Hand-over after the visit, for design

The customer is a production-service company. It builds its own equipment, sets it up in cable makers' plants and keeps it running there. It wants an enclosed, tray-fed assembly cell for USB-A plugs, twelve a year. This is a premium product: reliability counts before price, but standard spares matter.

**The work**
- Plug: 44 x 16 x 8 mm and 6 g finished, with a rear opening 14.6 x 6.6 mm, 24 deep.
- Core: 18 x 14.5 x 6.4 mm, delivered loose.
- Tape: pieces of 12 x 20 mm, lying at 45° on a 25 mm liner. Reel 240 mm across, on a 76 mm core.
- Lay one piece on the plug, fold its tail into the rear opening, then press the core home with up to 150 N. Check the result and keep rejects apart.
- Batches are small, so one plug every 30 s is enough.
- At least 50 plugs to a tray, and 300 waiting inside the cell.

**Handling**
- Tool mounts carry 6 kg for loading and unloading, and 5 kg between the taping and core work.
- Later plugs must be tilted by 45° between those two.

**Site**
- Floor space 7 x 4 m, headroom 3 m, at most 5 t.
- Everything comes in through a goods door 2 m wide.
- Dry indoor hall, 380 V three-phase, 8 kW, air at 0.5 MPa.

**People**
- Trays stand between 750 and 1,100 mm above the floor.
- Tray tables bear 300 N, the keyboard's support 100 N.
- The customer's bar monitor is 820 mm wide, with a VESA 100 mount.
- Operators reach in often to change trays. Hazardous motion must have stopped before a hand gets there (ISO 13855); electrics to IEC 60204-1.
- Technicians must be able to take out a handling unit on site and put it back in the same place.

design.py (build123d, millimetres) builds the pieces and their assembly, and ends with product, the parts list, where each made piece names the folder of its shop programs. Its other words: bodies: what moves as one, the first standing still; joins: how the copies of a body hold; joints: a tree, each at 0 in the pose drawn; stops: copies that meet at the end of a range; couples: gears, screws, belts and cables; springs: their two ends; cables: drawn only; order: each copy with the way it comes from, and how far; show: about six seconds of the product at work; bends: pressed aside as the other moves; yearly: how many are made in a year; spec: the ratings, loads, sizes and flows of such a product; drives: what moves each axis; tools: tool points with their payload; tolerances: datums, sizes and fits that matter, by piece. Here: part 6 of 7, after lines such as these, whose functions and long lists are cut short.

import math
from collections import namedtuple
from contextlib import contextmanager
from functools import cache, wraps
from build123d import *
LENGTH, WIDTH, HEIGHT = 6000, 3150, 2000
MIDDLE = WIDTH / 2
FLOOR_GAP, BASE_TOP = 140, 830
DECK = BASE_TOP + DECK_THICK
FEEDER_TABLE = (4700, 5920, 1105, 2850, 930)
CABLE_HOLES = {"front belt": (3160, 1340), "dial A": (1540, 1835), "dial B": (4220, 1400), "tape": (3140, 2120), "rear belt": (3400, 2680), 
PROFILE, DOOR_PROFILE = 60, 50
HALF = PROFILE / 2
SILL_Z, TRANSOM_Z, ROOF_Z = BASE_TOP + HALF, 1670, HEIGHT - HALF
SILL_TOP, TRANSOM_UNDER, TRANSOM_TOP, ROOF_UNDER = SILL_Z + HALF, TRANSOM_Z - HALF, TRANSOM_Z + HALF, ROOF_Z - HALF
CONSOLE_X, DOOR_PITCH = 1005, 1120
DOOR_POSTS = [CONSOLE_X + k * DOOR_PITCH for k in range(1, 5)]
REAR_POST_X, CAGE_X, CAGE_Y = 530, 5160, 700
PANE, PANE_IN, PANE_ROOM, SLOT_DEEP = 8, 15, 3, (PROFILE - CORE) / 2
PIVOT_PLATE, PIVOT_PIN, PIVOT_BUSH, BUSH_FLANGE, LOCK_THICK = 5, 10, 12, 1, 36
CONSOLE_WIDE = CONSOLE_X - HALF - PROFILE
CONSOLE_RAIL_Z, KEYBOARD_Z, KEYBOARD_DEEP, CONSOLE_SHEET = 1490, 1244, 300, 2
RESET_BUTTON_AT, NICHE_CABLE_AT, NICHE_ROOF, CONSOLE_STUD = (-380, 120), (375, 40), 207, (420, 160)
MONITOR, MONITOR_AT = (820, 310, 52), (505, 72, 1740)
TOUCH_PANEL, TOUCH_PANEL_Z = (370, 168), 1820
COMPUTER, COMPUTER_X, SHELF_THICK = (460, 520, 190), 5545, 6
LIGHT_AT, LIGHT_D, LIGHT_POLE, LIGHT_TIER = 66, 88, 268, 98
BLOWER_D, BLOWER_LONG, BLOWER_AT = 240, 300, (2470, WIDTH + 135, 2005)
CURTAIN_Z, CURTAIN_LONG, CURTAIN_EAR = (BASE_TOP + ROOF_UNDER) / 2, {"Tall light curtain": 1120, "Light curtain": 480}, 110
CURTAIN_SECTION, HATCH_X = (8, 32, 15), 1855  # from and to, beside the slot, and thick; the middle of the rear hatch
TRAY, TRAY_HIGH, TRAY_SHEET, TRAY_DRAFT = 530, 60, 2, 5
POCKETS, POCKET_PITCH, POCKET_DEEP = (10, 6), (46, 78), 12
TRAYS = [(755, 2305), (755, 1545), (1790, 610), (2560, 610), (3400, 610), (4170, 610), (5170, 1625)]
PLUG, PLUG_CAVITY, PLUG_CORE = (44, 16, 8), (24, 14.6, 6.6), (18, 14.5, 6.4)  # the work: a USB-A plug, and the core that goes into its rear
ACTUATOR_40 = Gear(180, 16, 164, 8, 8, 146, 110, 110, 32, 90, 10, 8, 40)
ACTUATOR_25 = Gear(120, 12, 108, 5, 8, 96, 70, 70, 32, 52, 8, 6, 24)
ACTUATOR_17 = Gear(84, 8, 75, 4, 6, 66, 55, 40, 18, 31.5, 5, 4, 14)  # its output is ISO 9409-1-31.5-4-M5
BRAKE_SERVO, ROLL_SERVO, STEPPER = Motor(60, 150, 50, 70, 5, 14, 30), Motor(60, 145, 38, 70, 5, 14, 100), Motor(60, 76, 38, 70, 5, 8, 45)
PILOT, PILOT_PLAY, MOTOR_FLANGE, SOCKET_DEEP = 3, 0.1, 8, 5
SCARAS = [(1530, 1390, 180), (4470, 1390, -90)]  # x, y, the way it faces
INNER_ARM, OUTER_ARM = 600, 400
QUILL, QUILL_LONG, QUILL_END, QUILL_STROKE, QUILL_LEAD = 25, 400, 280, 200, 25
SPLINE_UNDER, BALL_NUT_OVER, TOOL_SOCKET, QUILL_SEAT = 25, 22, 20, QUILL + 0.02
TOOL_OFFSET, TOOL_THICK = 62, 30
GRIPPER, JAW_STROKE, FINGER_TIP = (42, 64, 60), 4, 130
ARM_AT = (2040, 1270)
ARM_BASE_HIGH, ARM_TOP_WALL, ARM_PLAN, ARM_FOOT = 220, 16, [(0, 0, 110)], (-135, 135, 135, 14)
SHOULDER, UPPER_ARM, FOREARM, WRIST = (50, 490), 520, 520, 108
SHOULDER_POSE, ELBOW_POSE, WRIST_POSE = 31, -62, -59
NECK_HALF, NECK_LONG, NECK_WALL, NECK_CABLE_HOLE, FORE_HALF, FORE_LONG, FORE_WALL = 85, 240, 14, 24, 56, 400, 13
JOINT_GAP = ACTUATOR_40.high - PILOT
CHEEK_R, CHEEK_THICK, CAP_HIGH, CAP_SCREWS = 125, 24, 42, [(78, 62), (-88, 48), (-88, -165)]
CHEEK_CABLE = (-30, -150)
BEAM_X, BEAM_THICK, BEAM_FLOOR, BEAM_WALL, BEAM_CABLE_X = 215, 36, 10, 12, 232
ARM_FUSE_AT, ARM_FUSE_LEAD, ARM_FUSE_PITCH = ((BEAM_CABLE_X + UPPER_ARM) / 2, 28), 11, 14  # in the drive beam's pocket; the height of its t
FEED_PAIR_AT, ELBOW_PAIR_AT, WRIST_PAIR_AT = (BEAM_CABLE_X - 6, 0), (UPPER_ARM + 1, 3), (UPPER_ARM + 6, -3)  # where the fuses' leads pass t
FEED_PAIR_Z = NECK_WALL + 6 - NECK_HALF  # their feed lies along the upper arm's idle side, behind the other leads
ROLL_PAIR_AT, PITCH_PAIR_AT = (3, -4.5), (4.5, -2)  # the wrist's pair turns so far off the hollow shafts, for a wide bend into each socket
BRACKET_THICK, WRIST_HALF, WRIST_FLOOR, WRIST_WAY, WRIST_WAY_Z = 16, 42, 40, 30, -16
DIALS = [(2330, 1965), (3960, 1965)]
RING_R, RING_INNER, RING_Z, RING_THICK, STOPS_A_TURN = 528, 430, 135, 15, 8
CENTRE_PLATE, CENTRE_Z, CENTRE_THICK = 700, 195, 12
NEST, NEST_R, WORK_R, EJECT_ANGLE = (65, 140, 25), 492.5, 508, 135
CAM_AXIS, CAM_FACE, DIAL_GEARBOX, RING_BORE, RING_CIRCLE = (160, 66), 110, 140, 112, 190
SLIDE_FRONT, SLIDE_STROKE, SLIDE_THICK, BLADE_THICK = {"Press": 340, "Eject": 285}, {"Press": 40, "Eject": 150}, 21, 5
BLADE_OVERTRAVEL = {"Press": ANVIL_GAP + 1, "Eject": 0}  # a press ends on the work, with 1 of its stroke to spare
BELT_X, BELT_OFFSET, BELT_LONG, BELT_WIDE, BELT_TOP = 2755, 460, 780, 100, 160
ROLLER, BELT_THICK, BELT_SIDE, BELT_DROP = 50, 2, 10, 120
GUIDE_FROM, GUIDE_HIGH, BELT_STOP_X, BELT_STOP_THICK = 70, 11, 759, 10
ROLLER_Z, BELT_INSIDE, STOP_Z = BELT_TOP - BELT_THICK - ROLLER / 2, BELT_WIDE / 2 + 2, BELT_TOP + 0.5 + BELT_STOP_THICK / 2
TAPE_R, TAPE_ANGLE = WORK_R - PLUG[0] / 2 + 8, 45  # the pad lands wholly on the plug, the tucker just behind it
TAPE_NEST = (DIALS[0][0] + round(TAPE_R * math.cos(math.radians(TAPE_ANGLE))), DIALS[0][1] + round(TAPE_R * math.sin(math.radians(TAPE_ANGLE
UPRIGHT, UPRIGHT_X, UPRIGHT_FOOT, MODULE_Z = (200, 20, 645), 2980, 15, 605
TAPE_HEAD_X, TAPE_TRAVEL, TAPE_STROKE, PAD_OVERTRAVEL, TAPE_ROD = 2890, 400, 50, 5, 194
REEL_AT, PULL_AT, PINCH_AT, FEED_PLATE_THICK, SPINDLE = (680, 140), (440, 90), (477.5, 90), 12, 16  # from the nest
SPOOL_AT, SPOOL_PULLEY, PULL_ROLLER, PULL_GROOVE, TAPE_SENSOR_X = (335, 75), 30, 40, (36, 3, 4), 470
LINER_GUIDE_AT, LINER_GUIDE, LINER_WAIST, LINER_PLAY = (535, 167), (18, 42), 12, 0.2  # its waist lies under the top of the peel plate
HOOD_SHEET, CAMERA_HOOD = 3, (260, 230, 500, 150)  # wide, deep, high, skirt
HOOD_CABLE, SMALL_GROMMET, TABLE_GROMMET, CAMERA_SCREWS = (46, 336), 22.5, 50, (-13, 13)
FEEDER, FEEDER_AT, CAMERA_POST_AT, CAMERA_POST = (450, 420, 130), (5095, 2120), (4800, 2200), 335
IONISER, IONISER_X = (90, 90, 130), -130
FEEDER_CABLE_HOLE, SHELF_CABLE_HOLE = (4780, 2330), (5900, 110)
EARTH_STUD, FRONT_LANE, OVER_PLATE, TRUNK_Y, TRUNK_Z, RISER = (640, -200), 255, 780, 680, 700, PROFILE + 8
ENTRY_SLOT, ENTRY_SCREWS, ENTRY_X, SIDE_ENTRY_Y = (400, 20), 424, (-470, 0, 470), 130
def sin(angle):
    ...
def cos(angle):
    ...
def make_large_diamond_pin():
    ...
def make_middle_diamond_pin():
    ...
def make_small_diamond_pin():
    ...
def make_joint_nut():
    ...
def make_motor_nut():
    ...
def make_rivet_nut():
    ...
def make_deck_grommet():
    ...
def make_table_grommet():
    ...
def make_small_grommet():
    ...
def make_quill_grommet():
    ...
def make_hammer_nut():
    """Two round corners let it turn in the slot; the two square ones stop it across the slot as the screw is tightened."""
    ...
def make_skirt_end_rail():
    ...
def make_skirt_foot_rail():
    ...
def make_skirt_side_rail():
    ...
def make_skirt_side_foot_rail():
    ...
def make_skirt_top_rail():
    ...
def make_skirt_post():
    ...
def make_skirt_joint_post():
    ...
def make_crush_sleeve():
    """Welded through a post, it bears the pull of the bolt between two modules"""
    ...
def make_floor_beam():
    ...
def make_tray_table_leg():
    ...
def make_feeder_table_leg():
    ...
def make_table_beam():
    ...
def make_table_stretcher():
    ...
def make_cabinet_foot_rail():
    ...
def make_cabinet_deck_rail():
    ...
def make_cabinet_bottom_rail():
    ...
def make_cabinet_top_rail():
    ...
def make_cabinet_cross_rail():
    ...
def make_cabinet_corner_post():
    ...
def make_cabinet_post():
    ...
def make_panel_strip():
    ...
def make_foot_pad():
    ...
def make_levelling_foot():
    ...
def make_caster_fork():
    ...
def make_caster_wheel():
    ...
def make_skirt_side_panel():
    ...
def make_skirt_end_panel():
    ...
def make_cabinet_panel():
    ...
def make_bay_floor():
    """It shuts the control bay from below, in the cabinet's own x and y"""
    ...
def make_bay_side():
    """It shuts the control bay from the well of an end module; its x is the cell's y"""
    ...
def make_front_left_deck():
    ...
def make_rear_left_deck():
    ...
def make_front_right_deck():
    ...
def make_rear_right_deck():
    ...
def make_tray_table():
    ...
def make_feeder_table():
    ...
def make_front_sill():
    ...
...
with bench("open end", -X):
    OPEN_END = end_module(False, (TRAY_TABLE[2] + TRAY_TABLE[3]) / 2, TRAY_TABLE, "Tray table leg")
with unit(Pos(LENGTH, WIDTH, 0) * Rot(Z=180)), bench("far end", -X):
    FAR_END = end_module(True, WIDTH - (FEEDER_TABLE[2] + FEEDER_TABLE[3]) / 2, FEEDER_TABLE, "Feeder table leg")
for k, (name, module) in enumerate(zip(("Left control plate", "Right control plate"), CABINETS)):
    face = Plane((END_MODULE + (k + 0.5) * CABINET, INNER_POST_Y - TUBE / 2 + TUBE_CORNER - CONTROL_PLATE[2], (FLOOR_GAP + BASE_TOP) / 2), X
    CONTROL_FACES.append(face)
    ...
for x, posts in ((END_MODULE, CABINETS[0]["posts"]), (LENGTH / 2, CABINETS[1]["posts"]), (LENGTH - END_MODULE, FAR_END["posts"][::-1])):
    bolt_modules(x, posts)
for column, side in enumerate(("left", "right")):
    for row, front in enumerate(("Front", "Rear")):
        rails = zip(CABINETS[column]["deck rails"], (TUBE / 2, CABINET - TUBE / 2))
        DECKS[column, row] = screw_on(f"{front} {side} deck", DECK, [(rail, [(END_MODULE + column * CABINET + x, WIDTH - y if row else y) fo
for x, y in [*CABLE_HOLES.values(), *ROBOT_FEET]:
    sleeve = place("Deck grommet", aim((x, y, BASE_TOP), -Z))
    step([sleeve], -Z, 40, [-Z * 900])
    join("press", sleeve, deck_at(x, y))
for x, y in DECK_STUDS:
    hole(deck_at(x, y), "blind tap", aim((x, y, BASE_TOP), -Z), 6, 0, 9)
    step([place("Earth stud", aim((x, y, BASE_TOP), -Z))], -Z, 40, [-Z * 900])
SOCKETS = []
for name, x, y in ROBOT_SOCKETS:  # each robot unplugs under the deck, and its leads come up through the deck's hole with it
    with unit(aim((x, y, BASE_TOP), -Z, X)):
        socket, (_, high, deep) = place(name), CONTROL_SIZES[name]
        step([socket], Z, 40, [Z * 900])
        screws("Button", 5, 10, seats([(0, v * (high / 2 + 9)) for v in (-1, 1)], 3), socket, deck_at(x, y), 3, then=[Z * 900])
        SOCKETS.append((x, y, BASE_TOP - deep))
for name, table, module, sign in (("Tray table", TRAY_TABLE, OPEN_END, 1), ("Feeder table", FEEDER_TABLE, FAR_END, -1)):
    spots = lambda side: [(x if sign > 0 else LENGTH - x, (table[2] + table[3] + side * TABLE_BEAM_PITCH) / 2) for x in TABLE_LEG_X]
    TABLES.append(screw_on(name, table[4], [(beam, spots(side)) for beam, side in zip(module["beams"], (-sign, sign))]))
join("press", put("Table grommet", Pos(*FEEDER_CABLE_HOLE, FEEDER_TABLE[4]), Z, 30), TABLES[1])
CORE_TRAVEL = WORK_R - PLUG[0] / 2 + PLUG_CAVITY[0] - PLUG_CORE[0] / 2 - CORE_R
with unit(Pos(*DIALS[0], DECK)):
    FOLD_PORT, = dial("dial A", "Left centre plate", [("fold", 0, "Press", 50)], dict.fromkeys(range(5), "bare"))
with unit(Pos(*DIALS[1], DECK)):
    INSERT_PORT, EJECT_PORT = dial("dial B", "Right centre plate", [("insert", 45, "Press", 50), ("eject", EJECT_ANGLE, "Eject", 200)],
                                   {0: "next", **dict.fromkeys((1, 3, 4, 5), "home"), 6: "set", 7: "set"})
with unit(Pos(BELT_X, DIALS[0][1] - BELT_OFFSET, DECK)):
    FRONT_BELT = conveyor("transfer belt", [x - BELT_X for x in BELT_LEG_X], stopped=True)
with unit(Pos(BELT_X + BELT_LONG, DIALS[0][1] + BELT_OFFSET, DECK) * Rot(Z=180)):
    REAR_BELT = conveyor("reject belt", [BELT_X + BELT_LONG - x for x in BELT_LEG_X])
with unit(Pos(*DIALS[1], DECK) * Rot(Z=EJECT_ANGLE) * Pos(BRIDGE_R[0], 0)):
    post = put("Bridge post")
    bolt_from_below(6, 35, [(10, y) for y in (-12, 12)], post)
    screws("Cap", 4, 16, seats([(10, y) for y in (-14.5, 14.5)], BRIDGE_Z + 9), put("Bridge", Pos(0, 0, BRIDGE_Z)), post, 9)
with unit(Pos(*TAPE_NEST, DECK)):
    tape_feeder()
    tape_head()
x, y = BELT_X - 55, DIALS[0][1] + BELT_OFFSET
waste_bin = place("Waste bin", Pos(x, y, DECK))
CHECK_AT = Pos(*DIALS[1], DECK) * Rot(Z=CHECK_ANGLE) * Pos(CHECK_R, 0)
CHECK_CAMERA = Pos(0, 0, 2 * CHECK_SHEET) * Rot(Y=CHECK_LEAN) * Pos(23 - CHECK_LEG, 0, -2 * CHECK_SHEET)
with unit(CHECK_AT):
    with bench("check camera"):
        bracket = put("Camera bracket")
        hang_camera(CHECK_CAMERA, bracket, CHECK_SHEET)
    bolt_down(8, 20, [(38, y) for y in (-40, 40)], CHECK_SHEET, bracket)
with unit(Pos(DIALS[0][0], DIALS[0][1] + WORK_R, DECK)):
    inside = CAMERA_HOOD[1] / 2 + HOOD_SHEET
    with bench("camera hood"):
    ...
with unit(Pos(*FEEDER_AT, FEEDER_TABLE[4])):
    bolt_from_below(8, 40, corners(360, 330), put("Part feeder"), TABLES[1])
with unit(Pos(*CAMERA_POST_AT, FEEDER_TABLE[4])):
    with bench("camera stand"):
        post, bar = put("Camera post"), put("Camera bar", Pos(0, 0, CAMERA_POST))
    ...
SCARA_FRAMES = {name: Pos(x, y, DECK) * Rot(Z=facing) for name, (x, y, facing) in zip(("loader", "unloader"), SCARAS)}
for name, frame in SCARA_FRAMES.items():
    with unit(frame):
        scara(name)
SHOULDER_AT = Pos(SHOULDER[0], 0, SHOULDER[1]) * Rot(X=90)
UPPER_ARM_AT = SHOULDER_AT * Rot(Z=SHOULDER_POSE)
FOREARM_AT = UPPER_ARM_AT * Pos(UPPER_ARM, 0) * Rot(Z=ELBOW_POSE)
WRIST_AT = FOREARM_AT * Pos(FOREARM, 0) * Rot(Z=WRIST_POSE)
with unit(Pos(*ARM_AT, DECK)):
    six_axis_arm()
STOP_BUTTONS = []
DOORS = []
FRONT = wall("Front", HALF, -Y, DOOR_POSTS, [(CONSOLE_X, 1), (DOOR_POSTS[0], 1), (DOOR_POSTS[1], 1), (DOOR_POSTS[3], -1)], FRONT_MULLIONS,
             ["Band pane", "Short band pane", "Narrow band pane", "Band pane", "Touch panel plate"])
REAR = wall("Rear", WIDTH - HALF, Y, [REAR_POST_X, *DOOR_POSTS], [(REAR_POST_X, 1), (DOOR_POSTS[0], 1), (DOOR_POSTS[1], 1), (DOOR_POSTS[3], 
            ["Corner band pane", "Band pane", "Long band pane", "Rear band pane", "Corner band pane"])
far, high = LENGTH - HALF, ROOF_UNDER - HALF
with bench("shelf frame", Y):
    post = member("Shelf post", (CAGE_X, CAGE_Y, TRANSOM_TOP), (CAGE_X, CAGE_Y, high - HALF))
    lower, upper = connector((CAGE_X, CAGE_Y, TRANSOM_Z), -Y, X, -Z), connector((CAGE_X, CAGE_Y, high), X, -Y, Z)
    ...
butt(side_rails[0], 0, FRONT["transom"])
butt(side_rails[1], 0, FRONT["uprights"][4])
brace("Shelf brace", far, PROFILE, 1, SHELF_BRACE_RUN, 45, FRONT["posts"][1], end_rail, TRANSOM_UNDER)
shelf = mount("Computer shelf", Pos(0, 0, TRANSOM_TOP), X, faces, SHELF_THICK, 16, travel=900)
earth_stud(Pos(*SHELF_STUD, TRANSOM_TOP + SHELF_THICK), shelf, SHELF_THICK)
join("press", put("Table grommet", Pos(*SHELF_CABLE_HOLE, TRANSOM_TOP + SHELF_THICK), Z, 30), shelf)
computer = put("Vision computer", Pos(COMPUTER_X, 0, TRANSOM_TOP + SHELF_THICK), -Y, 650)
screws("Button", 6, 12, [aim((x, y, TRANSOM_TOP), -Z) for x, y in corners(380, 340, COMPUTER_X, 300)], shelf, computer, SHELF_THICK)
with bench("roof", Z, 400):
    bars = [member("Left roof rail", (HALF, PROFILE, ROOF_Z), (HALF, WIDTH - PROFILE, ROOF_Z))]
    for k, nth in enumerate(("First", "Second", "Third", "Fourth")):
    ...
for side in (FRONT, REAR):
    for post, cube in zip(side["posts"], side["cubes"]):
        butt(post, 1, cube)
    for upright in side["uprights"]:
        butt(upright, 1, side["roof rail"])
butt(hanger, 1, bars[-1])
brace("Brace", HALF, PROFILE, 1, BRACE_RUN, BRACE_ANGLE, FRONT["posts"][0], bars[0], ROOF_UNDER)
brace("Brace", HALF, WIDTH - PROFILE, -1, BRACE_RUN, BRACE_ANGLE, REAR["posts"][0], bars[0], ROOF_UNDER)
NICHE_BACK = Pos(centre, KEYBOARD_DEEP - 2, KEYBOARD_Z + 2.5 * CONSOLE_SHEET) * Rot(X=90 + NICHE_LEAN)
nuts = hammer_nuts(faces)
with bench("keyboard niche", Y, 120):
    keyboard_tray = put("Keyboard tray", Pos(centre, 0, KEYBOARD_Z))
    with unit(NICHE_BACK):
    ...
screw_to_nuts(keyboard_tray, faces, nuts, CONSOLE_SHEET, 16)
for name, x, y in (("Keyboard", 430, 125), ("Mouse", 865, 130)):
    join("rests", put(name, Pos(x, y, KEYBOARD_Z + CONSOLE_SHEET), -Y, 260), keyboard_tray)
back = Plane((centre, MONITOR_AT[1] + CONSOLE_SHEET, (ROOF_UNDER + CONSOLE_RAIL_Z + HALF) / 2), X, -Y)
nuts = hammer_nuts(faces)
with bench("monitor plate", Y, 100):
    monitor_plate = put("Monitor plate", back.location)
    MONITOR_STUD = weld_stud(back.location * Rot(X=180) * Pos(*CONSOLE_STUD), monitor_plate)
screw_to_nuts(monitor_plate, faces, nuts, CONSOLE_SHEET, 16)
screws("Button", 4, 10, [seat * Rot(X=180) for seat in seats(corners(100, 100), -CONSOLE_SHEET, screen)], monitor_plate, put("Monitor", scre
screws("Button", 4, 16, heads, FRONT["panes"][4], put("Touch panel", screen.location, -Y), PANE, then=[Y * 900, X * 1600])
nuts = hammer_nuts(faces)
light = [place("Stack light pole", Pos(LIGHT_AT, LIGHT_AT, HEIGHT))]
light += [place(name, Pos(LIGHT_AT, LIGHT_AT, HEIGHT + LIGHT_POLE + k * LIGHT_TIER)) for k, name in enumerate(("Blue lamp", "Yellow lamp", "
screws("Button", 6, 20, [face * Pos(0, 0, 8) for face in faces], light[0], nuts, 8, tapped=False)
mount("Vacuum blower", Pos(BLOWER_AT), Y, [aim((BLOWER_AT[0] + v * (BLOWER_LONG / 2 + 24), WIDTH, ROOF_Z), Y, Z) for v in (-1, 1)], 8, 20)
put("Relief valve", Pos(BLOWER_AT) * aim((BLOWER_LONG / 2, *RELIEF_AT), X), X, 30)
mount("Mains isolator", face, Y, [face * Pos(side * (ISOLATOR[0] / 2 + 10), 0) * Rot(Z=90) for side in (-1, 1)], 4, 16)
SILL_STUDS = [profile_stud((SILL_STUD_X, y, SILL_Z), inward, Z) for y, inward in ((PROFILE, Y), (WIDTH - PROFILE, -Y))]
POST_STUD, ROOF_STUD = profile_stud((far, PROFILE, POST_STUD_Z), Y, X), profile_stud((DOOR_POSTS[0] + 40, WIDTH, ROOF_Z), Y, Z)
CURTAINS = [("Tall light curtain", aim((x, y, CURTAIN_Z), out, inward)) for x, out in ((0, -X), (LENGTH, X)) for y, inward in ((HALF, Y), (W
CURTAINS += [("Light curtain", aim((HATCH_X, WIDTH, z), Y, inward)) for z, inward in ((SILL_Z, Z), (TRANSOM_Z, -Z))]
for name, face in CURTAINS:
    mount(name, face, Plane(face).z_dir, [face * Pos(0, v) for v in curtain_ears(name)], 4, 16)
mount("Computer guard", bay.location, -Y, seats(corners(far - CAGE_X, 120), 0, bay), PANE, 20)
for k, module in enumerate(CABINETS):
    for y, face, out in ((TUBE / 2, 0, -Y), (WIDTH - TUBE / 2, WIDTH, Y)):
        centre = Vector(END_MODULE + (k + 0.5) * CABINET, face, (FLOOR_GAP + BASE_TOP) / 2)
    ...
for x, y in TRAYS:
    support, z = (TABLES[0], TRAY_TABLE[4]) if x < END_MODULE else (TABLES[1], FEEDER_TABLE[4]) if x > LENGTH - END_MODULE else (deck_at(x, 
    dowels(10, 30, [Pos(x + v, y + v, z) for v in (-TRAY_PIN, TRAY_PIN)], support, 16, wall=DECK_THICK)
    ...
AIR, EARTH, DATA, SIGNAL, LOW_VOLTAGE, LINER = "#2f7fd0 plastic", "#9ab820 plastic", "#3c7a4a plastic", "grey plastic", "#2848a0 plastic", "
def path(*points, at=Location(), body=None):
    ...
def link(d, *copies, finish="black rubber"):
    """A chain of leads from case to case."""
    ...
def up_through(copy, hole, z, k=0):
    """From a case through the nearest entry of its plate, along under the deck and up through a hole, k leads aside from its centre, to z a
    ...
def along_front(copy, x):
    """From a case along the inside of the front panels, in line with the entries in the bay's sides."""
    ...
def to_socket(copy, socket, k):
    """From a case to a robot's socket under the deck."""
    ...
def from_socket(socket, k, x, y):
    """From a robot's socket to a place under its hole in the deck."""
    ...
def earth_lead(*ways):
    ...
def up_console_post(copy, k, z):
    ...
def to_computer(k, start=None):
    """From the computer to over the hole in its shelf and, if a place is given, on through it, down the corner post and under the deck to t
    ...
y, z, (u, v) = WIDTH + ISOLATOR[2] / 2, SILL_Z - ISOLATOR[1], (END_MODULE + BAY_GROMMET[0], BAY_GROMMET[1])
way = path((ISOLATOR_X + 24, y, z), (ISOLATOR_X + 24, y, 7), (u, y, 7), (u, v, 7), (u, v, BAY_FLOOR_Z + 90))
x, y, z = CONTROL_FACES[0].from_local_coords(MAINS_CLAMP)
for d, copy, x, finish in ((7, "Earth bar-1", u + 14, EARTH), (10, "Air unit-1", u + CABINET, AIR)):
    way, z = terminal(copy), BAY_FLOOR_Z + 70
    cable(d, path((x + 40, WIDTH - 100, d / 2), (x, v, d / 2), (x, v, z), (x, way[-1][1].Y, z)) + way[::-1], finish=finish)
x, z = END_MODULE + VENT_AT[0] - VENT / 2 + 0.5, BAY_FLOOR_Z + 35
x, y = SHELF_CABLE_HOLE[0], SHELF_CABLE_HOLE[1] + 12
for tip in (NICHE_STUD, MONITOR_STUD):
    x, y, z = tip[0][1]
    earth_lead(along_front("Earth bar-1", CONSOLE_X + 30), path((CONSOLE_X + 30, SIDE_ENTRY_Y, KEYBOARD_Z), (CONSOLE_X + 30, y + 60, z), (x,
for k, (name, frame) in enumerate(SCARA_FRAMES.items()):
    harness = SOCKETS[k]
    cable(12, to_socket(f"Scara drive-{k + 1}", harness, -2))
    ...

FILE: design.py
# Where the six-axis arm's leads turn: behind the shoulder's and the elbow's actuator, over the wrist bracket, and behind the pitch actuator
ARM_TURNS = (NECK_HALF - ACTUATOR_40.long - 34, FORE_HALF - ACTUATOR_25.long - 22, BRACKET_Z + BRACKET_THICK + 24, WRIST_HALF - ACTUATOR_17.long - 16)


def through_arm(e):
    """The way through the six-axis arm's hollow shafts, e off its middle: one part to each next actuator."""
    base = Pos(*ARM_AT, DECK)
    outside, beam = NECK_HALF + JOINT_GAP + CHEEK_THICK + 30, NECK_HALF + BEAM_THICK - 5
    neck, forearm, over, pitch = ARM_TURNS
    x, y = CHEEK_CABLE[0] + e, CHEEK_CABLE[1]
    return [path((e - SHOULDER[0], y, 0), (x, y, 80), (x, y, outside), (e, 0, outside), at=base * SHOULDER_AT, body="arm waist") + path((e, 0, neck), at=base * SHOULDER_AT, body="arm shoulder"),
            path((BEAM_CABLE_X, e, neck), (BEAM_CABLE_X, e, beam), (UPPER_ARM, e, beam), at=base * UPPER_ARM_AT, body="arm shoulder") + path((UPPER_ARM, e, forearm), at=base * UPPER_ARM_AT, body="arm elbow"),
            path((130, e, forearm), (250, e, 0), at=base * FOREARM_AT, body="arm elbow"),
            path((BRACKET_CABLE_X, e, 0), (BRACKET_CABLE_X, e, over), (FOREARM, e, over), at=base * FOREARM_AT, body="arm roll")
            + path((FOREARM, e, pitch), at=base * FOREARM_AT, body="arm pitch")]


def in_arm(frame, body, *points):
    return path(*points, at=Pos(*ARM_AT, DECK) * frame, body=body)


def arm_socket(g, frame, body, face, turn, y):
    """Into the socket in an actuator's back, from where its lead turns; face: where its flange lies."""
    return in_arm(frame, body, *[(-socket_radius(g), y, face - g.long + z) for z in (-turn, SOCKET_DEEP)])


def from_arm_fuse(aside, x, y):
    """From a terminal of the fuse holder, so far aside from its middle, along the drive beam's pocket to a place over one of its holes."""
    (u, v), z = ARM_FUSE_AT, NECK_HALF + BEAM_FLOOR + PILOT + ARM_FUSE_LEAD
    half = math.copysign(CONTROL_SIZES["Arm fuse"][1] / 2, x - u)
    return in_arm(UPPER_ARM_AT, "arm shoulder", (u + half, v + aside, z), (u + 2 * half, v + aside, z), (u + 4.25 * half, y, z), (x, y, z))


def fused_pairs():
    """The ways of the 48 V pairs past the shoulder, short of the sockets: to the fuses, from these to the elbow and to the roll actuator, and from roll to pitch."""
    (_, forearm, over, pitch), (g, frame, body, face, turn) = ARM_TURNS, ARM_SOCKETS[3]
    x, y = FOREARM + PITCH_PAIR_AT[0], PITCH_PAIR_AT[1]
    return (in_arm(UPPER_ARM_AT, "arm shoulder", (*FEED_PAIR_AT, FEED_PAIR_Z)) + from_arm_fuse(0, *FEED_PAIR_AT)[::-1],
            from_arm_fuse(ARM_FUSE_PITCH / 2, *ELBOW_PAIR_AT) + in_arm(FOREARM_AT, body, (0, 0, forearm)),
            from_arm_fuse(-ARM_FUSE_PITCH / 2, *WRIST_PAIR_AT) + in_arm(UPPER_ARM_AT, body, (*WRIST_PAIR_AT, forearm)) + through_arm(0)[2],
            in_arm(frame, body, (*ROLL_PAIR_AT, face - g.long - turn))
            + in_arm(FOREARM_AT, "arm roll", (BRACKET_CABLE_X, 0, ROLL_PAIR_AT[1] / 2), (BRACKET_CABLE_X, 0, over), ((FOREARM + x) / 2, 0, over))
            + in_arm(FOREARM_AT, "arm pitch", (x, y, pitch)))


# Six-axis arm: a 48 V pair and an EtherCAT lead go from actuator to actuator through the hollow shafts, beside the gripper's tube. The pairs are thin-wall robot cable for 90 C:
# 16 mm2 to the waist, 6 mm2 on to the shoulder and the fuse holder, and from there 1.5 mm2 to the elbow and 1 mm2, through the elbow's shaft, to the wrist's three actuators
ARM_SOCKETS = [(ACTUATOR_40, Location(), "frame", ARM_BASE_HIGH, 50), (ACTUATOR_40, UPPER_ARM_AT, "arm shoulder", NECK_HALF, 34), (ACTUATOR_25, FOREARM_AT, "arm elbow", FORE_HALF, 22),
               (ACTUATOR_17, FOREARM_AT * Plane.YZ.location, "arm elbow", FORE_LONG, 35), (ACTUATOR_17, WRIST_AT, "arm pitch", WRIST_HALF, 16)]
ARM_LANES = (8, 8, 4.5, 4.5)  # of the EtherCAT lead and the tube, either side of the pairs
TO_FUSES, TO_ELBOW, TO_ROLL, TO_PITCH = fused_pairs()
for side, sizes, finish in ((0, (14, 10, 6, 4.5, 4.5, 4.5), "black rubber"), (-1, (6, *[4.5] * 5), DATA)):
    cable(sizes[0], to_socket("Arm controller-1", SOCKETS[2], 2 * side), finish=finish)
    way = from_socket(SOCKETS[2], 2 * side, ARM_AT[0] - 30, ARM_AT[1] - 6 + 12 * side) + in_arm(Location(), "frame", (-30, 12 * side - 6, 0))
    for k, (d, socket) in enumerate(zip(sizes, ARM_SOCKETS)):
        g, frame, body, face, turn = socket
        y = g.body * (1 - 2 * side) / 28
        if side == 0 and body == "arm shoulder":
            BEFORE_FUSE = arm_socket(g, frame, body, face, face - g.long - FEED_PAIR_Z, y)[::-1] + TO_FUSES
        if side == 0 and body == "arm elbow":  # the thin pairs of elbow and wrist each start at a fuse of their own
            way = TO_ELBOW if g == ACTUATOR_25 else TO_ROLL
        if side == 0 and body == "arm pitch":
            way = way[:2] + TO_PITCH
        cable(d, way + arm_socket(*socket, -y), finish=finish)
        way = arm_socket(*socket, y)[::-1]
        if k in (0, 3):  # at waist and roll the lead goes on through the actuator that it leaves
            way += in_arm(frame, body, (side * ARM_LANES[k], 0, face - g.long - turn))
        if k < len(ARM_LANES):
            way += through_arm(side * ARM_LANES[k])[k]
    cable(sizes[-1], way + in_arm(WRIST_AT, "arm pitch", (WRIST - ACTUATOR_17.long + SOCKET_DEEP, y, -socket_radius(ACTUATOR_17))), finish=finish)
cable(4, to_socket("Valve island-1", SOCKETS[2], 2), finish=AIR)
way = from_socket(SOCKETS[2], 2, ARM_AT[0] + ARM_LANES[0], ARM_AT[1]) + [at for k, e in enumerate(ARM_LANES) for at in through_arm(e)[k]]
x = WRIST + ACTUATOR_17.high + 45
cable(4, way + in_arm(WRIST_AT, "arm pitch", (25, 0, WRIST_HALF - ACTUATOR_17.long - 14), (46, 0, 0)) + in_arm(WRIST_AT, "arm flange", (x, 0, 0), (x, TOOL_OFFSET - GRIPPER[0] / 2, 0)), finish=AIR)

# Dials and belts
for (x, y), key, inverter in zip(DIALS, ("dial A", "dial B"), ("Inverter-1", "Inverter-2")):
    (u, v), at = CABLE_HOLES[key], Pos(x, y, DECK)
    cable(9, up_through(inverter, (u, v), 40) + path((-60, -260, 20), (CAM_FACE + 250, -200, 40), (CAM_FACE + 250, 20, CAM_AXIS[1]), (CAM_FACE + 180, 20, CAM_AXIS[1]), at=at)[key == "dial B":])
    cable(5, up_through("Controller-1", (u, v), 30, 2) + path((-260, -230, 20), (-260, CAM_AXIS[0], 70), (-CAM_FACE - 24, CAM_AXIS[0], 70), at=at), finish=SIGNAL)
SLIDE_LEADS = (("Valve island-1", AIR), ("Controller-1", SIGNAL), ("Valve island-1", AIR))  # out, reed switches, back
for (x, y), ports, e in ((DIALS[0], FOLD_PORT, 0), (DIALS[1], INSERT_PORT, 3), (DIALS[1], EJECT_PORT, -3)):
    z = CENTRE_Z - 20 - e
    for u, port, (source, finish) in zip((-5, 0, 5), ports, SLIDE_LEADS):
        cable(4, up_through(source, (x + u, y + e), z) + path((x + u, y + 75, DECK + z)) + port, finish=finish)
for key, port in (("front belt", FRONT_BELT), ("rear belt", REAR_BELT)):
    cable(7, up_through("Station drive-1", CABLE_HOLES[key], 50) + port)
x, y = BELT_X + BELT_LONG + 60, DIALS[0][1] - BELT_OFFSET
cable(3, up_through("Controller-1", CABLE_HOLES["front belt"], 20, 2) + path((x, y, DECK + 20), (x, y, DECK + STOP_Z), (BELT_X + BELT_STOP_X + 30.5, y, DECK + STOP_Z)), finish=SIGNAL)

# Tape station
at, hole_at = Pos(*TAPE_NEST, DECK), CABLE_HOLES["tape"]
cable(7, up_through("Station drive-1", hole_at, MODULE_Z, 2) + path((TAPE_TRAVEL + 80, MODULE_BACK, MODULE_Z), at=at))
back = FEED_FACE - FEED_PLATE_THICK - STEPPER.long
cable(6, up_through("Station drive-1", hole_at, PULL_AT[1], -1) + path((PULL_AT[0], back, PULL_AT[1]), at=at))
x, z = TAPE_SENSOR_X, PEEL_TOP - 32.5
cable(3, up_through("Controller-1", hole_at, 12, -2) + path((SPOOL_AT[0] + 10, hole_at[1] - TAPE_NEST[1], 7), (SPOOL_AT[0] + 10, 0, 7), (x + 70, 0, 7), (x + 70, 0, z - 18), (x, 0, z - 18), (x, 0, z), at=at), finish=SIGNAL)
head = at * Pos(TAPE_HEAD_X - TAPE_NEST[0], 0)
ends = [path((60, y, MODULE_Z + 60), (60, y, z), (30, y, z), at=head, body="tape traverse") for y, z in ((-36, SLIDE_TOP - 20), (-30, SLIDE_TOP - 55), (-24, SLIDE_TOP - 90))]
ends.append(path((55, 0, MODULE_Z + 60), (55, 0, TABLE_END_Z - TAPE_ROD + 28), (22, 0, TABLE_END_Z - TAPE_ROD + 28), at=head * Rot(Z=TAPE_ANGLE), body="tape press"))
for k, (end, (source, finish)) in enumerate(zip(ends, (*SLIDE_LEADS, ("Vacuum valve-1", AIR)))):
    cable(4, up_through(source, hole_at, UPRIGHT[2] + 20, k / 3) + path((UPRIGHT_X + 90 + 5 * k, TAPE_NEST[1] + MODULE_BACK - 45, DECK + UPRIGHT[2] + 200)), end, finish=finish)
nose, z = TAPE_TRAVEL - 12, PEEL_TOP + 0.6
cable(1, path((REEL_AT[0] - 90, 0, REEL_AT[1] + 80), (LINER_GUIDE_AT[0] + 3, 0, LINER_GUIDE_AT[1] - LINER_WAIST / 2 - 2), (nose + 110, 0, z), (nose - 6, 0, z), (nose - 6, 0, z - 9),
              (PULL_AT[0] + 19, 0, PULL_AT[1] + 32), (PULL_AT[0] + 19, 0, PULL_AT[1] + 14), at=at),
      finish=LINER)  # the liner, 25 wide, as far as the nip and on from the pull roller to its spool
cable(1, path(*[(x, 0, z - 20.6) for x, z in (PULL_AT, SPOOL_AT)], at=at * Pos(3, 0)), finish=LINER)

# Cameras, feeder and computer
x, y = DIALS[0][0], DIALS[0][1] + WORK_R
cable(6, to_computer(0, CABLE_HOLES["camera"]) + path((*CABLE_HOLES["camera"], DECK + 100), *[(x + HOOD_CABLE[0], y + v, DECK + HOOD_CABLE[1]) for v in (190, 55)],
                                                      (x, y + 55, DECK + CAMERA_HOOD[2] - 28), (x, y + 22, DECK + CAMERA_HOOD[2] - 28)), finish=DATA)
x, y = CABLE_HOLES["rear belt"][0], CABLE_HOLES["rear belt"][1] + 20
cable(6, to_computer(1, (x, y)) + path((x, y, DECK + 30)) + path((0, 100, 20), at=CHECK_AT) + path((0, 100, -24), (0, 22, -24), at=CHECK_AT * CHECK_CAMERA), finish=DATA)
(x, y), u, z = FEEDER_AT, COMPUTER_X + 150, ROOF_UNDER - 4
cable(6, path((u, COMPUTER[1], z - 80), (u, CAGE_Y + 80, z - 80), (far - 10, CAGE_Y + 200, z), (far - 10, MIDDLE, z), (x + 30, MIDDLE, z), (x + 30, y - 220, z), (x + 30, y - 140, z - 40), (x, y - 80, z - 40), (x, y - 22, z - 40)), finish=DATA)
(x, y), (u, v), z = CAMERA_POST_AT, FEEDER_CABLE_HOLE, FEEDER_TABLE[4]
cable(5, up_through("Fuse block-1", (u - 9, v), z - DECK + CAMERA_POST - 60) + path(*[(x + IONISER_X, w, z + CAMERA_POST - 60) for w in (v, y + IONISER[1] / 2)]), finish=LOW_VOLTAGE)
cable(7, up_through("Motor supply-1", (u + 8, v), z - DECK + 50) + path((FEEDER_AT[0] - FEEDER[0] / 2 + 14, v - 40, z + 50)))
cable(5, up_through("Driver board-1", (u, v - 10), z - DECK + 170) + path((x + 45, y + 60, z + 170), (x + 45, y - 90, z + 170), (x + 45, y - 90, z + 120)))
cable(5, path((x + 10, y - 155, z + 40), (x + 10, y - 190, z + 40), (FEEDER_AT[0] - FEEDER[0] / 2 + 14, y - 190, z + 40)), finish=SIGNAL)  # the feeder's backlight
cable(5, up_through("Controller-1", (u, v + 10), z - DECK + 70) + path((FEEDER_AT[0] - FEEDER[0] / 2 + 14, v - 20, z + 70)), finish=DATA)
for k, (d, copy, finish) in enumerate(((8, "Branch breaker-1", "black rubber"), (6, "Controller-1", DATA)), 2):
    way = to_computer(k)
    x, y = way[-1][1].X, way[-1][1].Y
    cable(d, along_front(copy, x - 150) + path((x, y, BASE_TOP)) + way[::-1], finish=finish)
side, z = COMPUTER_X - COMPUTER[0] / 2, ROOF_UNDER - 90
cable(7, path(((HALF + CONSOLE_X) / 2, MONITOR_AT[1], 1620), ((HALF + CONSOLE_X) / 2, 125, 1620), (CONSOLE_X, 100, ROOF_UNDER - 6), (CONSOLE_X + 200, RISER, ROOF_UNDER - 6),
              (CAGE_X - 400, RISER + 30, ROOF_UNDER - 6), (CAGE_X - 150, 200, z), (side, 200, z)))
cable(6, path(((CAGE_X + DOOR_POSTS[2]) / 2, HALF - PANE / 2 + 45, TOUCH_PANEL_Z), ((CAGE_X + DOOR_POSTS[2]) / 2, 150, TOUCH_PANEL_Z), (side, 150, TOUCH_PANEL_Z)))
for x, y, k in ((700, 230, -1), (865, 202, 1)):
    u, socket = NICHE_CABLE_AT[0] + 3 * k, (HALF + CONSOLE_X) / 2 + 9 * k
    cable(4, path((x, y, KEYBOARD_Z + 12), (x + 10, y + 30, KEYBOARD_Z + 14)) + path((u, NICHE_CABLE_AT[1], 30), (u, NICHE_CABLE_AT[1], -50), at=NICHE_BACK)
          + path((socket + u, 335, 1610), (socket, 150, 1610), (socket, MONITOR_AT[1], 1610)))

# Guard: stop and reset buttons, door switches, light curtains, stack light and blower
for way in STOP_BUTTONS:
    x, y, z = way[0][1]
    cable(5, (along_front("Safety relay-1", x) if y < MIDDLE else up_through("Safety relay-1", (x, y), 0)[:-1]) + way, finish=SIGNAL)
cable(5, along_front("Safety relay-1", CONSOLE_X + 60) + path((CONSOLE_X + 60, 400, BASE_TOP))
      + path(*[(x, RESET_BUTTON_AT[1], z) for x, z in ((CONSOLE_WIDE / 2 + HALF, -120), (RESET_BUTTON_AT[0], -80), (RESET_BUTTON_AT[0], -40))], at=NICHE_BACK), finish=SIGNAL)
for k, e in ((-1, -2.2), (-2, 2.2)):
    x, z = LIGHT_AT + e, ROOF_UNDER - 25 - e
    cable(4, up_console_post("Driver board-1", k, z) + path((CONSOLE_X - 60, 95, z), (x, 88, z), (x, LIGHT_AT + 3, ROOF_Z), (x, LIGHT_AT, HEIGHT), (x, LIGHT_AT, HEIGHT + LIGHT_POLE)), finish=SIGNAL)
link(5, "Driver board-1", "Air unit-1", finish=SIGNAL)
lane = PROFILE + LOCK_THICK / 2
starts = [along_front("Safety relay-1", CONSOLE_X + 9) + path((CONSOLE_X + 9, SIDE_ENTRY_Y, BASE_TOP), (CONSOLE_X + 9, lane, SILL_TOP + 60), (CONSOLE_X + 9, lane, TRANSOM_Z)),
          up_through("Safety relay-1", (REAR_POST_X, WIDTH - SIDE_ENTRY_Y), 0) + path((REAR_POST_X, WIDTH - lane, SILL_TOP + 60), (REAR_POST_X, WIDTH - lane, TRANSOM_Z))]
for way, y, leaves in zip(starts, (lane, WIDTH - lane), (DOORS[:4], DOORS[4:])):
    for leaf in leaves:
        cable(5, way + path((leaf["latch"] - 40, y, TRANSOM_Z)), finish=SIGNAL)
        way = path((leaf["latch"] + 40, y, TRANSOM_Z))
near, beams, thick = CURTAIN_SECTION
for _, face in CURTAINS[:4]:  # from its lower end, over the skirt
    way = [(*tuple((face * Pos(x, 0, z)).position)[:2], BASE_TOP + 5) for x, z in ((SIDE_ENTRY_Y - HALF, -130), (SIDE_ENTRY_Y - HALF, thick / 2), (beams, thick / 2))]
    x, y, _ = way[0]
    cable(5, (along_front("Safety relay-1", x) if y < MIDDLE else up_through("Safety relay-1", (x, y), 0)[:-1]) + path(*way), finish=SIGNAL)


def up_rear_post(copy, aside, out, z):
    """Under the rear panel and up the outside of the first door post."""
    x = DOOR_POSTS[0] + aside
    return up_through(copy, (x, WIDTH - 250), 0)[:-1] + path((x, WIDTH - 250, 60), (x, WIDTH + out, 60), (x, WIDTH + out, z))


for aside, z in ((-10, SILL_Z + (near + beams) / 2), (-4, TRANSOM_Z - (near + beams) / 2)):
    cable(5, up_rear_post("Safety relay-1", aside, thick / 2, z) + path((HATCH_X + CURTAIN_LONG["Light curtain"] / 2, WIDTH + thick / 2, z)), finish=SIGNAL)
for d, copy, k, finish in ((8, "Branch breaker-2", 1, "black rubber"), (12, "Vacuum valve-1", -1, AIR)):
    y, z = BLOWER_AT[1] + 70 * k, BLOWER_AT[2] - 60
    cable(d, up_rear_post(copy, 12 + 6 * k, 10, ROOF_UNDER - 150) + path((DOOR_POSTS[0] + 80, y, z), (BLOWER_AT[0] - BLOWER_LONG / 2, y, z)), finish=finish)
earth_lead(up_rear_post("Earth bar-1", 27, 10, ROOF_UNDER - 150), path((ROOF_STUD[0][1].X, WIDTH + 45, ROOF_Z)), ROOF_STUD)

# The leads that feed the fuses
link(8, "Control supply-1", "Fuse block-1", finish=LOW_VOLTAGE)  # 4 mm2
cable(10, BEFORE_FUSE)  # 6 mm2, at rest inside the upper arm


# ---- 11. One work cycle
# The loader takes a plug from the near tray on the table to dial A, which steps clockwise: camera, tape, fold. The six-axis arm lays it on
# the transfer belt, which runs it rear first into its stop. The unloader sets it in dial B with a core from the feeder behind it: the feeder shakes cores into its
# front left quarter, where the fingers reach them at any angle. That dial steps counter-clockwise: the insert slide presses the core home, a camera checks
# tape and core, the eject slide pushes rejects onto their belt, and the unloader lays good plugs in the tray beside the feeder.
# The tape head takes a piece of tape on the peel plate and travels with the liner, until this has peeled away round the nose.
# The other five trays hold stock, and are changed by hand. The inverters index in 1.2 s or more.
def two_links(x, y, first, second):
    """The first link's heading and the clockwise bend at the elbow, to reach that point."""
    bend = math.degrees(math.acos((x * x + y * y - first ** 2 - second ** 2) / (2 * first * second)))
    return math.degrees(math.atan2(y, x) + math.atan2(second * sin(bend), first + second * cos(bend))), bend


def scara_pose(k, spot, tip):
    """The joints that bring a SCARA's fingers to a spot (x, y, the heading from quill to gripper), their tips so high above the deck."""
    (x, y, facing), name = SCARAS[k], list(SCARA_FRAMES)[k]
    heading, bend = two_links(spot[0] - TOOL_OFFSET * cos(spot[2]) - x, spot[1] - TOOL_OFFSET * sin(spot[2]) - y, INNER_ARM, OUTER_ARM)
    wrapped = lambda angle: round((angle + 180) % 360 - 180, 2)
    return {f"{name} swing": wrapped(heading - facing), f"{name} elbow": round(bend, 2), f"{name} roll": wrapped(spot[2] - heading + bend),
            f"{name} lift": tip + FINGER_TIP + TOOL_THICK - TOOL_SOCKET - QUILL_END}


def arm_pose(spot, tip, tilt=0):
    x, y = spot[0] - TOOL_OFFSET * cos(spot[2]) - ARM_AT[0], spot[1] - TOOL_OFFSET * sin(spot[2]) - ARM_AT[1]
    waist = math.degrees(math.atan2(y, x))
    rise, bend = two_links(math.hypot(x, y) - SHOULDER[0], tip + FINGER_TIP + 12 + ACTUATOR_17.high + WRIST - SHOULDER[1], UPPER_ARM, FOREARM)
    angles = waist, rise - SHOULDER_POSE, -bend - ELBOW_POSE, tilt, bend - rise - 90 - WRIST_POSE, waist - spot[2]
    return {f"arm {name}": round(angle, 2) for name, angle in zip(("waist", "shoulder", "elbow", "roll", "pitch", "flange"), angles)}

def nest_spot(k, angle, heading):
    return DIALS[k][0] + WORK_R * cos(angle), DIALS[k][1] + WORK_R * sin(angle), heading


def pocket_spot(k, across, back, heading):
    """A pocket, so many pitches from the middle of its tray."""
    return TRAYS[k][0] + across * POCKET_PITCH[0], TRAYS[k][1] + back * POCKET_PITCH[1], heading


PLUG_Z = RING_Z + RING_THICK + NEST[2] - PLUG[2]
IN_NEST, IN_TRAY, ON_BELT, CLEAR = PLUG_Z + 1, TRAY_HIGH - POCKET_DEEP + 2, BELT_TOP + 1, CENTRE_Z + CENTRE_THICK + 15


def picking(lift=CLEAR, rise=0, tilt=0):
    """The fingers so high over their plugs, as far as the clear height; the six-axis arm may rise further."""
    tray, nest = (min(z + lift, CLEAR) for z in (IN_TRAY, IN_NEST))
    return {**scara_pose(0, pocket_spot(1, 0.5, 0.5, 180), tray), **scara_pose(1, nest_spot(1, 270, 180), nest), **arm_pose(nest_spot(0, 315, -45), nest + rise, tilt)}


def placing(down):
    nest, tray, belt = (IN_NEST, IN_TRAY + FEEDER_TABLE[4] - DECK, ON_BELT) if down else (CLEAR, CLEAR, CLEAR + 30)
    return {**scara_pose(0, nest_spot(0, 180, 90), nest), **scara_pose(1, pocket_spot(6, 4.5, -2.5, 0), tray), **arm_pose((BELT_X + BELT_DROP, DIALS[0][1] - BELT_OFFSET, -180), belt)}


def grippers(stroke):
    return {f"{name} gripper": stroke for name in (*SCARA_FRAMES, "arm")}


INDEX, PRESSED, LAID = 360 / STOPS_A_TURN, SLIDE_STROKE["Press"], TAPE_STROKE
CORE_HOME, OVER_TAPE, FED = PRESSED - BLADE_OVERTRAVEL["Press"], TAPE_NEST[0] + TAPE_TRAVEL - TAPE_HEAD_X, 75
PEELED = OVER_TAPE - round(math.radians(FED) * PULL_ROLLER / 2, 1)
SHOW = [
    {"move": {**picking(rise=30), "dial A": -INDEX, "dial B": INDEX, "tape traverse": OVER_TAPE, "transfer belt": 300, "reject belt": 300}, "seconds": 1.2},
    {"move": picking(15), "seconds": 0.5},
    {"move": {**picking(0), "fold": PRESSED, "insert": CORE_HOME - CORE_TRAVEL, "eject": SLIDE_STROKE["Eject"], "tape press": LAID}, "seconds": 0.8},
    {"move": {**grippers(1.4), "tape feed": FED, "tape traverse": PEELED, "insert": CORE_HOME, "core": -CORE_TRAVEL}, "seconds": 0.6},
    {"move": picking(15), "seconds": 0.2},
    {"move": {**picking(rise=90, tilt=-30), "fold": 0, "insert": 0, "eject": 0, "tape press": 0, "reject belt": 450}, "seconds": 0.8},
    {"move": {**placing(False), "tape traverse": TAPE_NEST[0] - TAPE_HEAD_X, "reject belt": 900}, "seconds": 1.2},
    {"move": {**placing(True), "tape press": LAID}, "seconds": 0.6},
    {"move": grippers(0), "seconds": 0.2},
    {"move": {**placing(False), "tape press": 0}, "seconds": 0.6},
]

BODIES = {"frame": []}
for copy, body in BODY_OF.items():
    BODIES.setdefault(body, []).append(copy)


def copies(name, shape):
    return [at * shape for at in PLACES[name]]


if __name__ == "__main__":
    assembly = Compound(children=[
        *copies("Large diamond pin", make_large_diamond_pin()),  # Large diamond pin
        *copies("Middle diamond pin", make_middle_diamond_pin()),  # Middle diamond pin
        *copies("Small diamond pin", make_small_diamond_pin()),  # Small diamond pin
        *copies("Joint nut", make_joint_nut()),  # Joint nut
        *copies("Motor nut", make_motor_nut()),  # Motor nut
        *copies("Rivet nut", make_rivet_nut()),  # Rivet nut
        *copies("Deck grommet", make_deck_grommet()),  # Deck grommet
        *copies("Table grommet", make_table_grommet()),  # Table grommet
        *copies("Small grommet", make_small_grommet()),  # Small grommet
        *copies("Quill grommet", make_quill_grommet()),  # Quill grommet
        *copies("Hammer nut", make_hammer_nut()),  # Hammer nut
        *copies("Skirt end rail", make_skirt_end_rail()),  # Skirt end rail
        *copies("Skirt foot rail", make_skirt_foot_rail()),  # Skirt foot rail
        *copies("Skirt side rail", make_skirt_side_rail()),  # Skirt side rail
        *copies("Skirt side foot rail", make_skirt_side_foot_rail()),  # Skirt side foot rail
        *copies("Skirt top rail", make_skirt_top_rail()),  # Skirt top rail
        *copies("Skirt post", make_skirt_post()),  # Skirt post
        *copies("Skirt joint post", make_skirt_joint_post()),  # Skirt joint post
        *copies("Crush sleeve", make_crush_sleeve()),  # Crush sleeve
        *copies("Floor beam", make_floor_beam()),  # Floor beam
        *copies("Tray table leg", make_tray_table_leg()),  # Tray table leg
        *copies("Feeder table leg", make_feeder_table_leg()),  # Feeder table leg
        *copies("Table beam", make_table_beam()),  # Table beam
        *copies("Table stretcher", make_table_stretcher()),  # Table stretcher
        *copies("Cabinet foot rail", make_cabinet_foot_rail()),  # Cabinet foot rail
        *copies("Cabinet deck rail", make_cabinet_deck_rail()),  # Cabinet deck rail
        *copies("Cabinet bottom rail", make_cabinet_bottom_rail()),  # Cabinet bottom rail
        *copies("Cabinet top rail", make_cabinet_top_rail()),  # Cabinet top rail
        *copies("Cabinet cross rail", make_cabinet_cross_rail()),  # Cabinet cross rail
        *copies("Cabinet corner post", make_cabinet_corner_post()),  # Cabinet corner post
        *copies("Cabinet post", make_cabinet_post()),  # Cabinet post
        *copies("Panel strip", make_panel_strip()),  # Panel strip
        *copies("Foot pad", make_foot_pad()),  # Foot pad
        *copies("Levelling foot", make_levelling_foot()),  # Levelling foot
        *copies("Caster fork", make_caster_fork()),  # Caster fork
        *copies("Caster wheel", make_caster_wheel()),  # Caster wheel
        *copies("Skirt side panel", make_skirt_side_panel()),  # Skirt side panel
        *copies("Skirt end panel", make_skirt_end_panel()),  # Skirt end panel
        *copies("Cabinet panel", make_cabinet_panel()),  # Cabinet panel
        *copies("Bay floor", make_bay_floor()),  # Bay floor
        *copies("Bay side", make_bay_side()),  # Bay side
        *copies("Front left deck", make_front_left_deck()),  # Front left deck
        *copies("Rear left deck", make_rear_left_deck()),  # Rear left deck
        *copies("Front right deck", make_front_right_deck()),  # Front right deck
        *copies("Rear right deck", make_rear_right_deck()),  # Rear right deck
        *copies("Tray table", make_tray_table()),  # Tray table
        *copies("Feeder table", make_feeder_table()),  # Feeder table
        *copies("Front sill", make_front_sill()),  # Front sill
        *copies("Rear sill", make_rear_sill()),  # Rear sill
        *copies("Front left post", make_front_left_post()),  # Front left post
        *copies("Front right post", make_front_right_post()),  # Front right post
        *copies("Rear left post", make_rear_left_post()),  # Rear left post
        *copies("Rear right post", make_rear_right_post()),  # Rear right post
        *copies("Console post", make_console_post()),  # Console post
        *copies("Console rail", make_console_rail()),  # Console rail
        *copies("Door post", make_door_post()),  # Door post
        *copies("Front transom", make_front_transom()),  # Front transom
        *copies("Rear transom", make_rear_transom()),  # Rear transom
        *copies("Mullion", make_mullion()),  # Mullion
        *copies("Shelf mullion", make_shelf_mullion()),  # Shelf mullion
        *copies("Front roof rail", make_front_roof_rail()),  # Front roof rail
        *copies("Rear roof rail", make_rear_roof_rail()),  # Rear roof rail
        *copies("Left roof rail", make_left_roof_rail()),  # Left roof rail
        *copies("Right roof rail", make_right_roof_rail()),  # Right roof rail
        *copies("Roof bar", make_roof_bar()),  # Roof bar
        *copies("First ridge", make_first_ridge()),  # First ridge
        *copies("Second ridge", make_second_ridge()),  # Second ridge
        *copies("Third ridge", make_third_ridge()),  # Third ridge
        *copies("Fourth ridge", make_fourth_ridge()),  # Fourth ridge
        *copies("Ridge splice", make_ridge_splice()),  # Ridge splice
        *copies("Brace", make_brace()),  # Brace
        *copies("Shelf brace", make_shelf_brace()),  # Shelf brace
        *copies("Shelf hanger", make_shelf_hanger()),  # Shelf hanger
        *copies("Shelf post", make_shelf_post()),  # Shelf post
        *copies("Shelf side rail", make_shelf_side_rail()),  # Shelf side rail
        *copies("Shelf end rail", make_shelf_end_rail()),  # Shelf end rail
        *copies("Shelf back rail", make_shelf_back_rail()),  # Shelf back rail
        *copies("Corner connector", make_corner_connector()),  # Corner connector
        *copies("Hinge stile", make_hinge_stile()),  # Hinge stile
        *copies("Latch stile", make_latch_stile()),  # Latch stile
        *copies("Door rail", make_door_rail()),  # Door rail
        *copies("Door pivot", make_door_pivot()),  # Door pivot
        *copies("Pivot bush", make_pivot_bush()),  # Pivot bush
        *copies("Door handle", make_door_handle()),  # Door handle
        *copies("Door switch", make_door_switch()),  # Door switch
        *copies("Door keeper", make_door_keeper()),  # Door keeper
        *copies("First roof pane", make_first_roof_pane()),  # First roof pane
        *copies("Second roof pane", make_second_roof_pane()),  # Second roof pane
        *copies("Third roof pane", make_third_roof_pane()),  # Third roof pane
        *copies("Fourth roof pane", make_fourth_roof_pane()),  # Fourth roof pane
        *copies("Setting strip", make_setting_strip()),  # Setting strip
        *copies("Door pane", make_door_pane()),  # Door pane
        *copies("Right side pane", make_right_side_pane()),  # Right side pane
        *copies("Left side pane", make_left_side_pane()),  # Left side pane
        *copies("Band pane", make_band_pane()),  # Band pane
        *copies("Short band pane", make_short_band_pane()),  # Short band pane
        *copies("Narrow band pane", make_narrow_band_pane()),  # Narrow band pane
        *copies("Corner band pane", make_corner_band_pane()),  # Corner band pane
        *copies("Long band pane", make_long_band_pane()),  # Long band pane
        *copies("Rear band pane", make_rear_band_pane()),  # Rear band pane
        *copies("Console panel", make_console_panel()),  # Console panel
        *copies("Touch panel plate", make_touch_panel_plate()),  # Touch panel plate
        *copies("Touch panel", make_touch_panel()),  # Touch panel
        *copies("Keyboard tray", make_keyboard_tray()),  # Keyboard tray
        *copies("Keyboard back", make_keyboard_back()),  # Keyboard back
        *copies("Stop button", make_stop_button()),  # Stop button
        *copies("Reset button", make_reset_button()),  # Reset button
        *copies("Mains isolator", make_mains_isolator()),  # Mains isolator
        *copies("Button nut", make_button_nut()),  # Button nut
        *copies("Keyboard", make_keyboard()),  # Keyboard
        *copies("Mouse", make_mouse()),  # Mouse
        *copies("Monitor plate", make_monitor_plate()),  # Monitor plate
        *copies("Monitor", make_monitor()),  # Monitor
        *copies("Computer shelf", make_computer_shelf()),  # Computer shelf
        *copies("Computer guard", make_computer_guard()),  # Computer guard
        *copies("Vision computer", make_vision_computer()),  # Vision computer
        *copies("Stack light pole", make_stack_light_pole()),  # Stack light pole
        *copies("Blue lamp", make_blue_lamp()),  # Blue lamp
        *copies("Yellow lamp", make_yellow_lamp()),  # Yellow lamp
        *copies("Red lamp", make_red_lamp()),  # Red lamp
        *copies("Stack light cap", make_stack_light_cap()),  # Stack light cap
        *copies("Vacuum blower", make_vacuum_blower()),  # Vacuum blower
        *copies("Relief valve", make_relief_valve()),  # Relief valve
        *copies("Tall light curtain", make_tall_light_curtain()),  # Tall light curtain
        *copies("Light curtain", make_light_curtain()),  # Light curtain
        *copies("Tray", make_tray()),  # Tray
        *copies("Swing motor", make_swing_motor()),  # Swing motor
        *copies("Swing rotor", make_swing_rotor()),  # Swing rotor
        *copies("Elbow motor", make_elbow_motor()),  # Elbow motor
        *copies("Elbow rotor", make_elbow_rotor()),  # Elbow rotor
        *copies("Lift motor", make_lift_motor()),  # Lift motor
        *copies("Lift rotor", make_lift_rotor()),  # Lift rotor
        *copies("Roll motor", make_roll_motor()),  # Roll motor
        *copies("Roll motor shaft", make_roll_motor_shaft()),  # Roll motor shaft
        *copies("Swing reducer", make_swing_reducer()),  # Swing reducer
        *copies("Swing flexspline", make_swing_flexspline()),  # Swing flexspline
        *copies("Swing wave generator", make_swing_wave_generator()),  # Swing wave generator
        *copies("Elbow reducer", make_elbow_reducer()),  # Elbow reducer
        *copies("Elbow flexspline", make_elbow_flexspline()),  # Elbow flexspline
        *copies("Elbow wave generator", make_elbow_wave_generator()),  # Elbow wave generator
        *copies("Scara base", make_scara_base()),  # Scara base
        *copies("Inner arm", make_inner_arm()),  # Inner arm
        *copies("Inner arm cap", make_inner_arm_cap()),  # Inner arm cap
        *copies("Inner arm cover", make_inner_arm_cover()),  # Inner arm cover
        *copies("Outer arm", make_outer_arm()),  # Outer arm
        *copies("Stop buffer", make_stop_buffer()),  # Stop buffer
        *copies("Deck post", make_deck_post()),  # Deck post
        *copies("Motor deck", make_motor_deck()),  # Motor deck
        *copies("Quill", make_quill()),  # Quill
        *copies("Quill circlip", make_quill_circlip()),  # Quill circlip
        *copies("Spline bearing", make_spline_bearing()),  # Spline bearing
        *copies("Spline nut", make_spline_nut()),  # Spline nut
        *copies("Ball nut bearing", make_ball_nut_bearing()),  # Ball nut bearing
        *copies("Ball nut", make_ball_nut()),  # Ball nut
        *copies("Roll pulley", make_roll_pulley()),  # Roll pulley
        *copies("Lift pulley", make_lift_pulley()),  # Lift pulley
        *copies("Motor pulley", make_motor_pulley()),  # Motor pulley
        *copies("Roll belt", make_roll_belt()),  # Roll belt
        *copies("Lift belt", make_lift_belt()),  # Lift belt
        *copies("Quill collar", make_quill_collar()),  # Quill collar
        *copies("Rear hood", make_rear_hood()),  # Rear hood
        *copies("Front hood", make_front_hood()),  # Front hood
        *copies("Conduit gland", make_conduit_gland()),  # Conduit gland
        *copies("Gland nut", make_gland_nut()),  # Gland nut
        *copies("Connector block", make_connector_block()),  # Connector block
        *copies("Scara tool plate", make_scara_tool_plate()),  # Scara tool plate
        *copies("Gripper body", make_gripper_body()),  # Gripper body
        *copies("Gripper jaw", make_gripper_jaw()),  # Gripper jaw
        *copies("Gripper finger", make_gripper_finger()),  # Gripper finger
        *copies("Finger pad", make_finger_pad()),  # Finger pad
        *copies("Camera", make_camera()),  # Camera
        *copies("Large actuator", make_large_actuator()),  # Large actuator
        *copies("Large actuator output", make_large_actuator_output()),  # Large actuator output
        *copies("Middle actuator", make_middle_actuator()),  # Middle actuator
        *copies("Middle actuator output", make_middle_actuator_output()),  # Middle actuator output
        *copies("Small actuator", make_small_actuator()),  # Small actuator
        *copies("Small actuator output", make_small_actuator_output()),  # Small actuator output
        *copies("Arm base", make_arm_base()),  # Arm base
        *copies("Turret", make_turret()),  # Turret
        *copies("Drive cheek", make_drive_cheek()),  # Drive cheek
        *copies("Idle cheek", make_idle_cheek()),  # Idle cheek
        *copies("Drive cap", make_drive_cap()),  # Drive cap
        *copies("Idle cap", make_idle_cap()),  # Idle cap
        *copies("Upper arm", make_upper_arm()),  # Upper arm
        *copies("Drive beam", make_drive_beam()),  # Drive beam
        *copies("Idle beam", make_idle_beam()),  # Idle beam
        *copies("Beam cover", make_beam_cover()),  # Beam cover
        *copies("Stub axle", make_stub_axle()),  # Stub axle
        *copies("Axle bearing inner", make_axle_bearing_inner()),  # Axle bearing inner
        *copies("Axle bearing outer", make_axle_bearing_outer()),  # Axle bearing outer
        *copies("Forearm", make_forearm()),  # Forearm
        *copies("Hand hole cover", make_hand_hole_cover()),  # Hand hole cover
        *copies("Wrist bracket", make_wrist_bracket()),  # Wrist bracket
        *copies("Wrist body", make_wrist_body()),  # Wrist body
        *copies("Arm tool plate", make_arm_tool_plate()),  # Arm tool plate
        *copies("Indexer", make_indexer()),  # Indexer
        *copies("Indexer turret", make_indexer_turret()),  # Indexer turret
        *copies("Indexer cam", make_indexer_cam()),  # Indexer cam
        *copies("Dial motor", make_dial_motor()),  # Dial motor
        *copies("Dial motor shaft", make_dial_motor_shaft()),  # Dial motor shaft
        *copies("Dial ring", make_dial_ring()),  # Dial ring
        *copies("Left centre plate", make_left_centre_plate()),  # Left centre plate
        *copies("Right centre plate", make_right_centre_plate()),  # Right centre plate
        *copies("Nest", make_nest()),  # Nest
        *copies("Thrust pin", make_thrust_pin()),  # Thrust pin
        *copies("Usb plug", make_usb_plug()),  # Usb plug
        *copies("Plug core", make_plug_core()),  # Plug core
        *copies("Press cylinder", make_press_cylinder()),  # Press cylinder
        *copies("Press rods", make_press_rods()),  # Press rods
        *copies("Eject cylinder", make_eject_cylinder()),  # Eject cylinder
        *copies("Eject rods", make_eject_rods()),  # Eject rods
        *copies("Press blade", make_press_blade()),  # Press blade
        *copies("Eject blade", make_eject_blade()),  # Eject blade
        *copies("Anvil", make_anvil()),  # Anvil
        *copies("Bridge post", make_bridge_post()),  # Bridge post
        *copies("Bridge", make_bridge()),  # Bridge
        *copies("Waste bin", make_waste_bin()),  # Waste bin
        *copies("Belt drive side", make_belt_drive_side()),  # Belt drive side
        *copies("Belt idle side", make_belt_idle_side()),  # Belt idle side
        *copies("Belt stop", make_belt_stop()),  # Belt stop
        *copies("Part sensor", make_part_sensor()),  # Part sensor
        *copies("Belt bed", make_belt_bed()),  # Belt bed
        *copies("Belt leg", make_belt_leg()),  # Belt leg
        *copies("Drive roller", make_drive_roller()),  # Drive roller
        *copies("Idle roller", make_idle_roller()),  # Idle roller
        *copies("Idle axle", make_idle_axle()),  # Idle axle
        *copies("Roller bearing inner", make_roller_bearing_inner()),  # Roller bearing inner
        *copies("Roller bearing outer", make_roller_bearing_outer()),  # Roller bearing outer
        *copies("Conveyor belt", make_conveyor_belt()),  # Conveyor belt
        *copies("Belt motor", make_belt_motor()),  # Belt motor
        *copies("Belt motor shaft", make_belt_motor_shaft()),  # Belt motor shaft
        *copies("Tape upright", make_tape_upright()),  # Tape upright
